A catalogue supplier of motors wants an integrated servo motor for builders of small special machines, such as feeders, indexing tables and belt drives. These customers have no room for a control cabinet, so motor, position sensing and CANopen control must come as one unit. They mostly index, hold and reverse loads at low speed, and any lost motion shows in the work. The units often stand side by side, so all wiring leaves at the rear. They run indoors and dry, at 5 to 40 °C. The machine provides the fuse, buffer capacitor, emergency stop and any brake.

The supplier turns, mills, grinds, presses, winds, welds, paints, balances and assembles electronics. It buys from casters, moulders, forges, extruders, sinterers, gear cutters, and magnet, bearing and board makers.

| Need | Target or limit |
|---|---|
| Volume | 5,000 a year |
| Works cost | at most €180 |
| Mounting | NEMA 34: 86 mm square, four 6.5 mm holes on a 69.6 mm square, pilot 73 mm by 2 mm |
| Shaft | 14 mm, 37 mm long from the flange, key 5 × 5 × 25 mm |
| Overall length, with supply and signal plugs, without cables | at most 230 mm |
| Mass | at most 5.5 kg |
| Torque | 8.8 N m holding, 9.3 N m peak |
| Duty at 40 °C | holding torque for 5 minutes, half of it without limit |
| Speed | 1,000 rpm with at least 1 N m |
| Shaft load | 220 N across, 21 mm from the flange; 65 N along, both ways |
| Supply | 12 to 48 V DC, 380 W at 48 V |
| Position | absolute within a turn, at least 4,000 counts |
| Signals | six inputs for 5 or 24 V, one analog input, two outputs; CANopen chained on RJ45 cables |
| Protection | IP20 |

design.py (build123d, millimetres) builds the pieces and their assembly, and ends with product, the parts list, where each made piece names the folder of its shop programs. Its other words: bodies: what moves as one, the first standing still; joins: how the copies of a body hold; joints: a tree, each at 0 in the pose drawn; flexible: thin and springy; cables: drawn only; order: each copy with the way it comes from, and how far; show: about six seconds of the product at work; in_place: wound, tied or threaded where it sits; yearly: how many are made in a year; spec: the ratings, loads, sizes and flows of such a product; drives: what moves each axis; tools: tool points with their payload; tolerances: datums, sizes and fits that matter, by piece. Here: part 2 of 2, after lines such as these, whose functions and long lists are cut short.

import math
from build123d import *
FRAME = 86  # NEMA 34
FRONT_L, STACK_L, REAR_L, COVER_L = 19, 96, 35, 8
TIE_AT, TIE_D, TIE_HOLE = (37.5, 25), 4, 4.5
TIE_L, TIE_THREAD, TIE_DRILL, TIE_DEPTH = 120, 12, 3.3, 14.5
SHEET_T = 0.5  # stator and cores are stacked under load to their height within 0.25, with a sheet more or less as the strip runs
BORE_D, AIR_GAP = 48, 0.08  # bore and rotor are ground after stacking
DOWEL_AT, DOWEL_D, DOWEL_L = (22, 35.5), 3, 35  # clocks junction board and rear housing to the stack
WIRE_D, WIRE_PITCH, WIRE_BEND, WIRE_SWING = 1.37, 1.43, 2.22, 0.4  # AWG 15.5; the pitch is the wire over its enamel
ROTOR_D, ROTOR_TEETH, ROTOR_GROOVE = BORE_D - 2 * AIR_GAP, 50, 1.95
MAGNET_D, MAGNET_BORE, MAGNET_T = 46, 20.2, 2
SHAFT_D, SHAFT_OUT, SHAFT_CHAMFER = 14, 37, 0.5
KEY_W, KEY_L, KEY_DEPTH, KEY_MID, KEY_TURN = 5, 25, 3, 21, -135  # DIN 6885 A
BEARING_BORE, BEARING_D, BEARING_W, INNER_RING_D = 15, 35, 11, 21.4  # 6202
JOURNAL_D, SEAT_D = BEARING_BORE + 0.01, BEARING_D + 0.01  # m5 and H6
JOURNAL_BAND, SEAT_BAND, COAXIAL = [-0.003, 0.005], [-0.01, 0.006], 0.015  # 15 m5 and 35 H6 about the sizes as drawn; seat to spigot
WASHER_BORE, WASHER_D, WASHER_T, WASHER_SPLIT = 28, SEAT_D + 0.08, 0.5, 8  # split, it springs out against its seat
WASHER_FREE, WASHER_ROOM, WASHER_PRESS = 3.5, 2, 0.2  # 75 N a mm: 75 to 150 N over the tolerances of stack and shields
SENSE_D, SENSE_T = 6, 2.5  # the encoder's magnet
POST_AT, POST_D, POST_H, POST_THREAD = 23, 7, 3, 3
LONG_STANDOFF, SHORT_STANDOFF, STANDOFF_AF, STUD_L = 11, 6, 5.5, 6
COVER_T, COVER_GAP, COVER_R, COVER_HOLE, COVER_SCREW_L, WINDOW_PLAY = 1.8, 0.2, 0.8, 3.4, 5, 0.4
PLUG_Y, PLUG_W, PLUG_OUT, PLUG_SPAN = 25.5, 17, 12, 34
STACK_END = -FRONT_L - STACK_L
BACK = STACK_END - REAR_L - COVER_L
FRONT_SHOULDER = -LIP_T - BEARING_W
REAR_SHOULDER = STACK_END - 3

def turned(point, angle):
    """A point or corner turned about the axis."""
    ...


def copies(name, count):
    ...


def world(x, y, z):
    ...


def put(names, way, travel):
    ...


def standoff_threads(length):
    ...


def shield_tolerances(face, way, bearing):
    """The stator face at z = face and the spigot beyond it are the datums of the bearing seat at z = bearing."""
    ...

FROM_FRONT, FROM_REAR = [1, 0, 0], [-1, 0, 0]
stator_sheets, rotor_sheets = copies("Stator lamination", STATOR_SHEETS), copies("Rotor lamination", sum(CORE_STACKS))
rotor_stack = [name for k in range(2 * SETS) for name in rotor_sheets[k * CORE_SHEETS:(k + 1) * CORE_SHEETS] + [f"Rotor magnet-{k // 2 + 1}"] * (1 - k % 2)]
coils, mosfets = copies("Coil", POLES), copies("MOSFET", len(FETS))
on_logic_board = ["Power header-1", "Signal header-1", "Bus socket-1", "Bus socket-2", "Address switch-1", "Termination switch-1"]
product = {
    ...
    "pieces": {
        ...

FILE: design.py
        "Stator lamination": {"folder": "stator_lamination", "material": "electrical steel M400-50A", "finish": "#1b1918 paint"},  # only the stack's outside is painted
        "Rotor lamination": {"folder": "rotor_lamination", "material": "electrical steel M400-50A", "finish": "steel"},
        "Slot insulator": {"folder": "slot_insulator", "material": "PA6-GF30 V0", "finish": "#e8e2cc plastic"},
        "Shaft": {"folder": "shaft", "material": "stainless steel 303", "finish": "stainless steel"},
        "Magnet carrier": {"folder": "magnet_carrier", "material": "brass C360", "finish": "brass"},
        "Junction board": {"folder": "junction_board", "material": "FR4", "finish": "green plastic"},
        "Power board": {"folder": "power_board", "material": "FR4", "finish": "green plastic"},
        "Logic board": {"folder": "logic_board", "material": "FR4", "finish": "green plastic"},
        "Thermal pad": {"folder": "thermal_pad", "material": "silicone", "finish": "#8fb4d8 plastic"},
        "Label": {"folder": "label", "material": "PET", "finish": "#d9c8b8 plastic"},
        "Coil": {"bought": f"enamelled copper wire {WIRE_D} mm, NEMA MW 35-C, single build, 4.3 m off the spool, wound on its pole", "material": "copper", "finish": "copper", "grams": 57, "flexible": True},  # drawn without its enamel
        "Tie screw": {"bought": f"long pan head screw DIN 7985 M{TIE_D}x{TIE_L}, class 8.8, with locking patch", "material": "bolt steel 23MnB4", "finish": "blackened steel", "grams": 12,
                      "threads": [{"male": True, "d": TIE_D, "pitch": 0.7, "from": [0, 0, 22 - TIE_L], "to": [0, 0, -TIE_L]}]},
        "Cover screw": {"bought": f"ISO7045 M{POST_THREAD}x{COVER_SCREW_L}"},  # set with thread locker
        "Bearing inner ring": {"bought": "BEARING 6202", "grams": 14},
        "Bearing outer ring": {"bought": "BEARING 6202", "grams": 31},  # 2Z, C3; balls and shields are drawn with this ring
        "Key": {"bought": "parallel key DIN 6885 A 5x5x25", "material": "steel C45", "finish": "steel", "grams": 4.7},
        "Circlip": {"bought": "circlip for bores DIN 472 35x1.5", "material": "spring steel", "finish": "blackened steel", "grams": 3.5, "flexible": True},
        "Shim": {"bought": "shim ring 28x34.5x0.3", "material": "spring steel", "finish": "steel", "grams": 0.8},
        "Wave washer": {"bought": f"split wave spring washer for bearing 6202, 28x35x{WASHER_T}, {WASHER_FREE} high when free, 110 N at {WASHER_ROOM}", "material": "spring steel", "finish": "blackened steel", "grams": 1.3, "flexible": True},
        "Rotor magnet": {"bought": f"ring magnet NdFeB N42SH {MAGNET_D}x{MAGNET_BORE}x{MAGNET_T}, oriented axially, supplied unmagnetised", "material": "NdFeB", "finish": "nickel", "grams": 20},
        "Encoder magnet": {"bought": f"disc magnet NdFeB N35H {SENSE_D}x{SENSE_T}, magnetised across its diameter", "material": "NdFeB", "finish": "nickel", "grams": 0.5},
        "Dowel": {"bought": f"grooved pin ISO 8741 {DOWEL_D}x{DOWEL_L}, half-length reverse taper grooves", "material": "free-cutting steel 11SMnPb30", "finish": "zinc steel", "grams": 1.9},
        "Long standoff": {"bought": "hexagon standoff M3x11, male-female, with locking patch", "material": "brass C360", "finish": "brass", "grams": 2.4, "threads": standoff_threads(LONG_STANDOFF)},
        "Short standoff": {"bought": "hexagon standoff M3x6, male-female, with locking patch", "material": "brass C360", "finish": "brass", "grams": 1.4, "threads": standoff_threads(SHORT_STANDOFF)},
        "MOSFET": {"bought": "MOSFET BSC035N10NS5, 100 V 100 A, losing 0.4 W", "finish": "black plastic", "grams": 0.1},
        "Encoder chip": {"bought": "magnetic angle sensor chip AS5047D, 14 bit, 3.3 V", "finish": "black plastic", "grams": 0.1},
        "Phase header": {"bought": "power pin header, board to board, 4 poles at 5.08, 20 A a pin", "material": "PBT-GF30 V0", "finish": "black plastic", "grams": 1.2},
        "Phase socket": {"bought": "power socket strip, board to board, 4 poles at 5.08, 20 A a pin", "material": "PBT-GF30 V0", "finish": "black plastic", "grams": 1.8},
        "Stack header": {"bought": "pin header 2x14 at 2.54, 3 A a pin", "finish": "black plastic", "grams": 1.7},
        "Stack socket": {"bought": "socket strip 2x14 at 2.54, 3 A a pin", "finish": "black plastic", "grams": 2.3},
        "Power header": {"bought": "terminal header, 2 poles at 7.62, upright, 16 A", "material": "PA6", "finish": "#b9a078 plastic", "grams": 2},
        "Power plug": {"bought": "push-in terminal plug, 2 poles at 7.62, 16 A", "material": "PA6", "finish": "#b9a078 plastic", "grams": 6},
        "Signal header": {"bought": "terminal header, 2x5 poles at 3.5, upright", "material": "PA6", "finish": "#b9a078 plastic", "grams": 2.5},
        "Signal plug": {"bought": "push-in terminal plug, 2x5 poles at 3.5", "material": "PA6", "finish": "#b9a078 plastic", "grams": 6},
        "Bus socket": {"bought": "RJ45 socket, top entry, low profile", "finish": "dark grey plastic", "grams": 3},
        "Address switch": {"bought": "rotary code switch, 16 positions, 7.2 mm, 24 V 0.1 A", "finish": "grey plastic", "grams": 0.4},  # drawn in one with its rotor
        "Termination switch": {"bought": "DIP switch, 1 pole, 24 V 0.1 A", "finish": "red plastic", "grams": 0.3},  # drawn in one with its slider
    },
    "bodies": {"frame": ["Front shield-1"],
               "rotor": ["Shaft-1", "Key-1", *rotor_stack, *copies("Bearing inner ring", 2), "Magnet carrier-1", "Encoder magnet-1"]},
    "joins": [
        *([a, b, "glue"] for stack in (stator_sheets, rotor_stack) for a, b in zip(stack, stack[1:])),  # bonding varnish between sheets, epoxy on the magnets
        *([sheet, "Shaft-1", "glue"] for sheet in rotor_sheets),  # retaining compound; the tabs carry the torque
        *(["Dowel-1", sheet, "press"] for sheet in stator_sheets[-int(DOWEL_L / 2 / SHEET_T) + 1:]),
        ["Slot insulator-1", stator_sheets[0], "glue"], ["Slot insulator-2", stator_sheets[-1], "glue"],  # the winding's varnish
        *([coil, insulator, "tie"] for coil in coils for insulator in copies("Slot insulator", 2)),
        *([name, "Junction board-1", "solder"] for name in [*coils, "Phase header-1"]),
        *([name, "Shaft-1", "press"] for name in ["Key-1", *copies("Bearing inner ring", 2)]),
        ["Magnet carrier-1", "Shaft-1", "glue"], ["Encoder magnet-1", "Magnet carrier-1", "glue"],
        ["Circlip-1", "Front shield-1", "snap"], ["Label-1", "Rear housing-1", "glue"],
        *([pad, "Rear housing-1", "glue"] for pad in copies("Thermal pad", 2)),  # only tacky, and squeezed by the MOSFETs
        *([name, "Power board-1", "solder"] for name in [*mosfets, "Encoder chip-1", "Phase socket-1", "Stack header-1"]),
        *([name, "Logic board-1", "solder"] for name in [*on_logic_board, "Stack socket-1"]),
        *([f"{name} plug-1", f"{name} header-1", "press"] for name in ("Power", "Signal")),  # contact springs grip the pins
    ],
    # The fits that centre the rotor in its air gap
    "tolerances": {
        "Front shield": shield_tolerances(-FRONT_L, -1, FRONT_SHOULDER + BEARING_W / 2),
        "Rear housing": shield_tolerances(0, 1, REAR_SHOULDER - BEARING_W / 2 - STACK_END),
        "Shaft": {"features": [{"at": [JOURNAL_D / 2, 0, z], "size": JOURNAL_BAND} for z in (FRONT_SHOULDER + BEARING_W / 2, REAR_SHOULDER - BEARING_W / 2)]},
        "Stator lamination": {"features": [{"at": [0, 0, SHEET_T / 2], "d": BORE_D, "size": "H6"}]},
        "Rotor lamination": {"features": [{"at": [0, 0, SHEET_T / 2], "d": ROTOR_D, "size": "js6"}]},
    },
    "joints": [{"name": "shaft", "type": "hinge", "on": "frame", "moves": "rotor", "at": world(0, 0, 0), "axis": [1, 0, 0]}],
    # All eight coils and three magnets drive it. The torque is that at rest: 9 N m at the weakest angle, and about 1.5 at top speed
    # Rated is the holding torque. Without a mount that draws heat it lasts some minutes; the thermistor shuts the drive down at 75 C on the power board.
    "drives": [{"joint": "shaft", "by": ["Coil-1", "Rotor magnet-1"], "rated": 8.8, "peak": 9.3, "speed": 6000, "brake": False}],
    "tools": [{"on": "Shaft-1", "at": world(0, 0, KEY_MID), "payload_kg": 22}],  # a belt's pull on a pulley, estimated for this frame
    # Rails:  VM    12 to 48 V, 8 A, from the power plug through four pins of the stack header to both bridges
    #         10 V  0.2 A, converter on the power board, for the gate drivers and the quiet rail
    #         3.3 V 0.03 A, the quiet rail, linear regulator on the power board, for encoder, thermistor and current amplifiers
    #         3.3 V 0.2 A, converter from VM on the logic board, for controller, CAN and lamp; filtered for the controller's analog side
    # Phase A (coils 1, 3, 5, 7): bridge Q1 to Q4, by two pins of the phase header; 9.5 A RMS, 13.4 A peak
    # Phase B (coils 2, 4, 6, 8): bridge Q5 to Q8, by the other two, likewise
    # Encoder and thermistor sit on the power board, and reach the controller through the stack header.
    # Limit and home switches come in on the signal plug. No brake, no fan.
    # Overvoltage: at 55 V the controller's comparator shorts both phases through the low MOSFETs (7 A), so that the motor feeds VM no more.
    #         The suppressor holds VM under 74 V at 19 A; MOSFETs, capacitors and converters bear 100 V, gate drivers 85, current amplifiers 80.
    # The machine has the fuse, the 4,700 uF buffer, the stop button that cuts VM, and a brake chopper at 52 V if it lowers loads or stops heavy ones.
    # All boards plug into each other, so there is no loose lead inside.
    "cables": [],
    "order": [
        {"group": "front", "steps": [
            {"put": ["Front shield-1"]}, put(["Bearing inner ring-1", "Bearing outer ring-1"], FROM_REAR, 25), put("Circlip-1", FROM_REAR, 15)]},
        {"group": "rotor", "steps": [
            {"put": ["Shaft-1"]}, *(put(name, FROM_REAR, 110) for name in rotor_stack),  # bonded cores go on whole, and the last is gauged from the collar
            # Cured, ground on its journals, washed and oiled. Only then is it magnetised, in a fixture of three coils with the middle one reversed.
            put(["Bearing inner ring-2", "Bearing outer ring-2"], FROM_REAR, 20), put("@front", FROM_FRONT, 65)]},  # both are pressed on by the inner ring
        {"group": "junction", "steps": [{"put": ["Junction board-1"]}, put("Phase header-1", FROM_REAR, 10)]},
        {"group": "rear", "steps": [{"put": ["Rear housing-1"]}, put("Shim-1", FROM_FRONT, 25), put("Wave washer-1", FROM_FRONT, 25)]},
        {"group": "power", "steps": [
            {"put": ["Power board-1"]}, put([*mosfets, "Encoder chip-1", "Phase socket-1"], FROM_FRONT, 10), put("Stack header-1", FROM_REAR, 10)]},
        {"group": "logic", "steps": [
            {"put": ["Logic board-1"]}, put(on_logic_board[0], FROM_REAR, 10), put(on_logic_board[1:], FROM_REAR, 10), put("Stack socket-1", FROM_FRONT, 10)]},
        {"put": [stator_sheets[0]]}, *(put(name, FROM_REAR, 5) for name in stator_sheets[1:]),  # then baked to height, ground and painted as a stack
        put("Slot insulator-1", FROM_FRONT, 55), put("Slot insulator-2", FROM_REAR, 55),
        *({"put": [name], "in_place": "wound"} for name in coils),
        put("Dowel-1", FROM_REAR, 20), put("@junction", FROM_REAR, 15),  # a comb holds the sixteen tails upright meanwhile
        put("@rear", FROM_REAR, 25),
        put("@rotor", FROM_FRONT, 125),  # between centres, the rear one through the housing's web, until bearing and spigot carry it
        put(copies("Tie screw", 4), FROM_FRONT, 130),
        put("Magnet carrier-1", FROM_REAR, 40), put("Encoder magnet-1", FROM_REAR, 30), put(copies("Thermal pad", 2), FROM_REAR, 30),
        put("@power", FROM_REAR, 30), put(copies("Long standoff", 4), FROM_REAR, 30),
        put("@logic", FROM_REAR, 25), put(copies("Short standoff", 4), FROM_REAR, 25),
        put("Rear cover-1", FROM_REAR, 15), put(copies("Cover screw", 4), FROM_REAR, 15),
        put("Power plug-1", FROM_REAR, 15), put("Signal plug-1", FROM_REAR, 15),
        put("Key-1", [0, *turned((0, 1), KEY_TURN)], 50), put("Label-1", [0, 0, 1], 10),
    ],
    "show": [{"move": {"shaft": 90}, "seconds": 0.6}, {"move": {"shaft": 180}, "seconds": 0.6}, {"move": {"shaft": 270}, "seconds": 0.6},
             {"move": {"shaft": 360}, "seconds": 0.6}, {"move": {"shaft": 1440}, "seconds": 2, "steady": True}, {"move": {"shaft": 0}, "seconds": 2}],
    "spec": {"size": [SHAFT_OUT - BACK + PLUG_OUT, FRAME, FRAME], "grams": 5000, "volts": 48, "watts": 380, "ip": 20,
             "mates": [["Front shield-1", "NEMA 34"]],
             "loads": [{"joint": "shaft", "newton_metres": 9.3}, {"on": "Shaft-1", "newtons": 220, "way": [0, 0, -1], "at": world(0, 0, KEY_MID)}]},
}
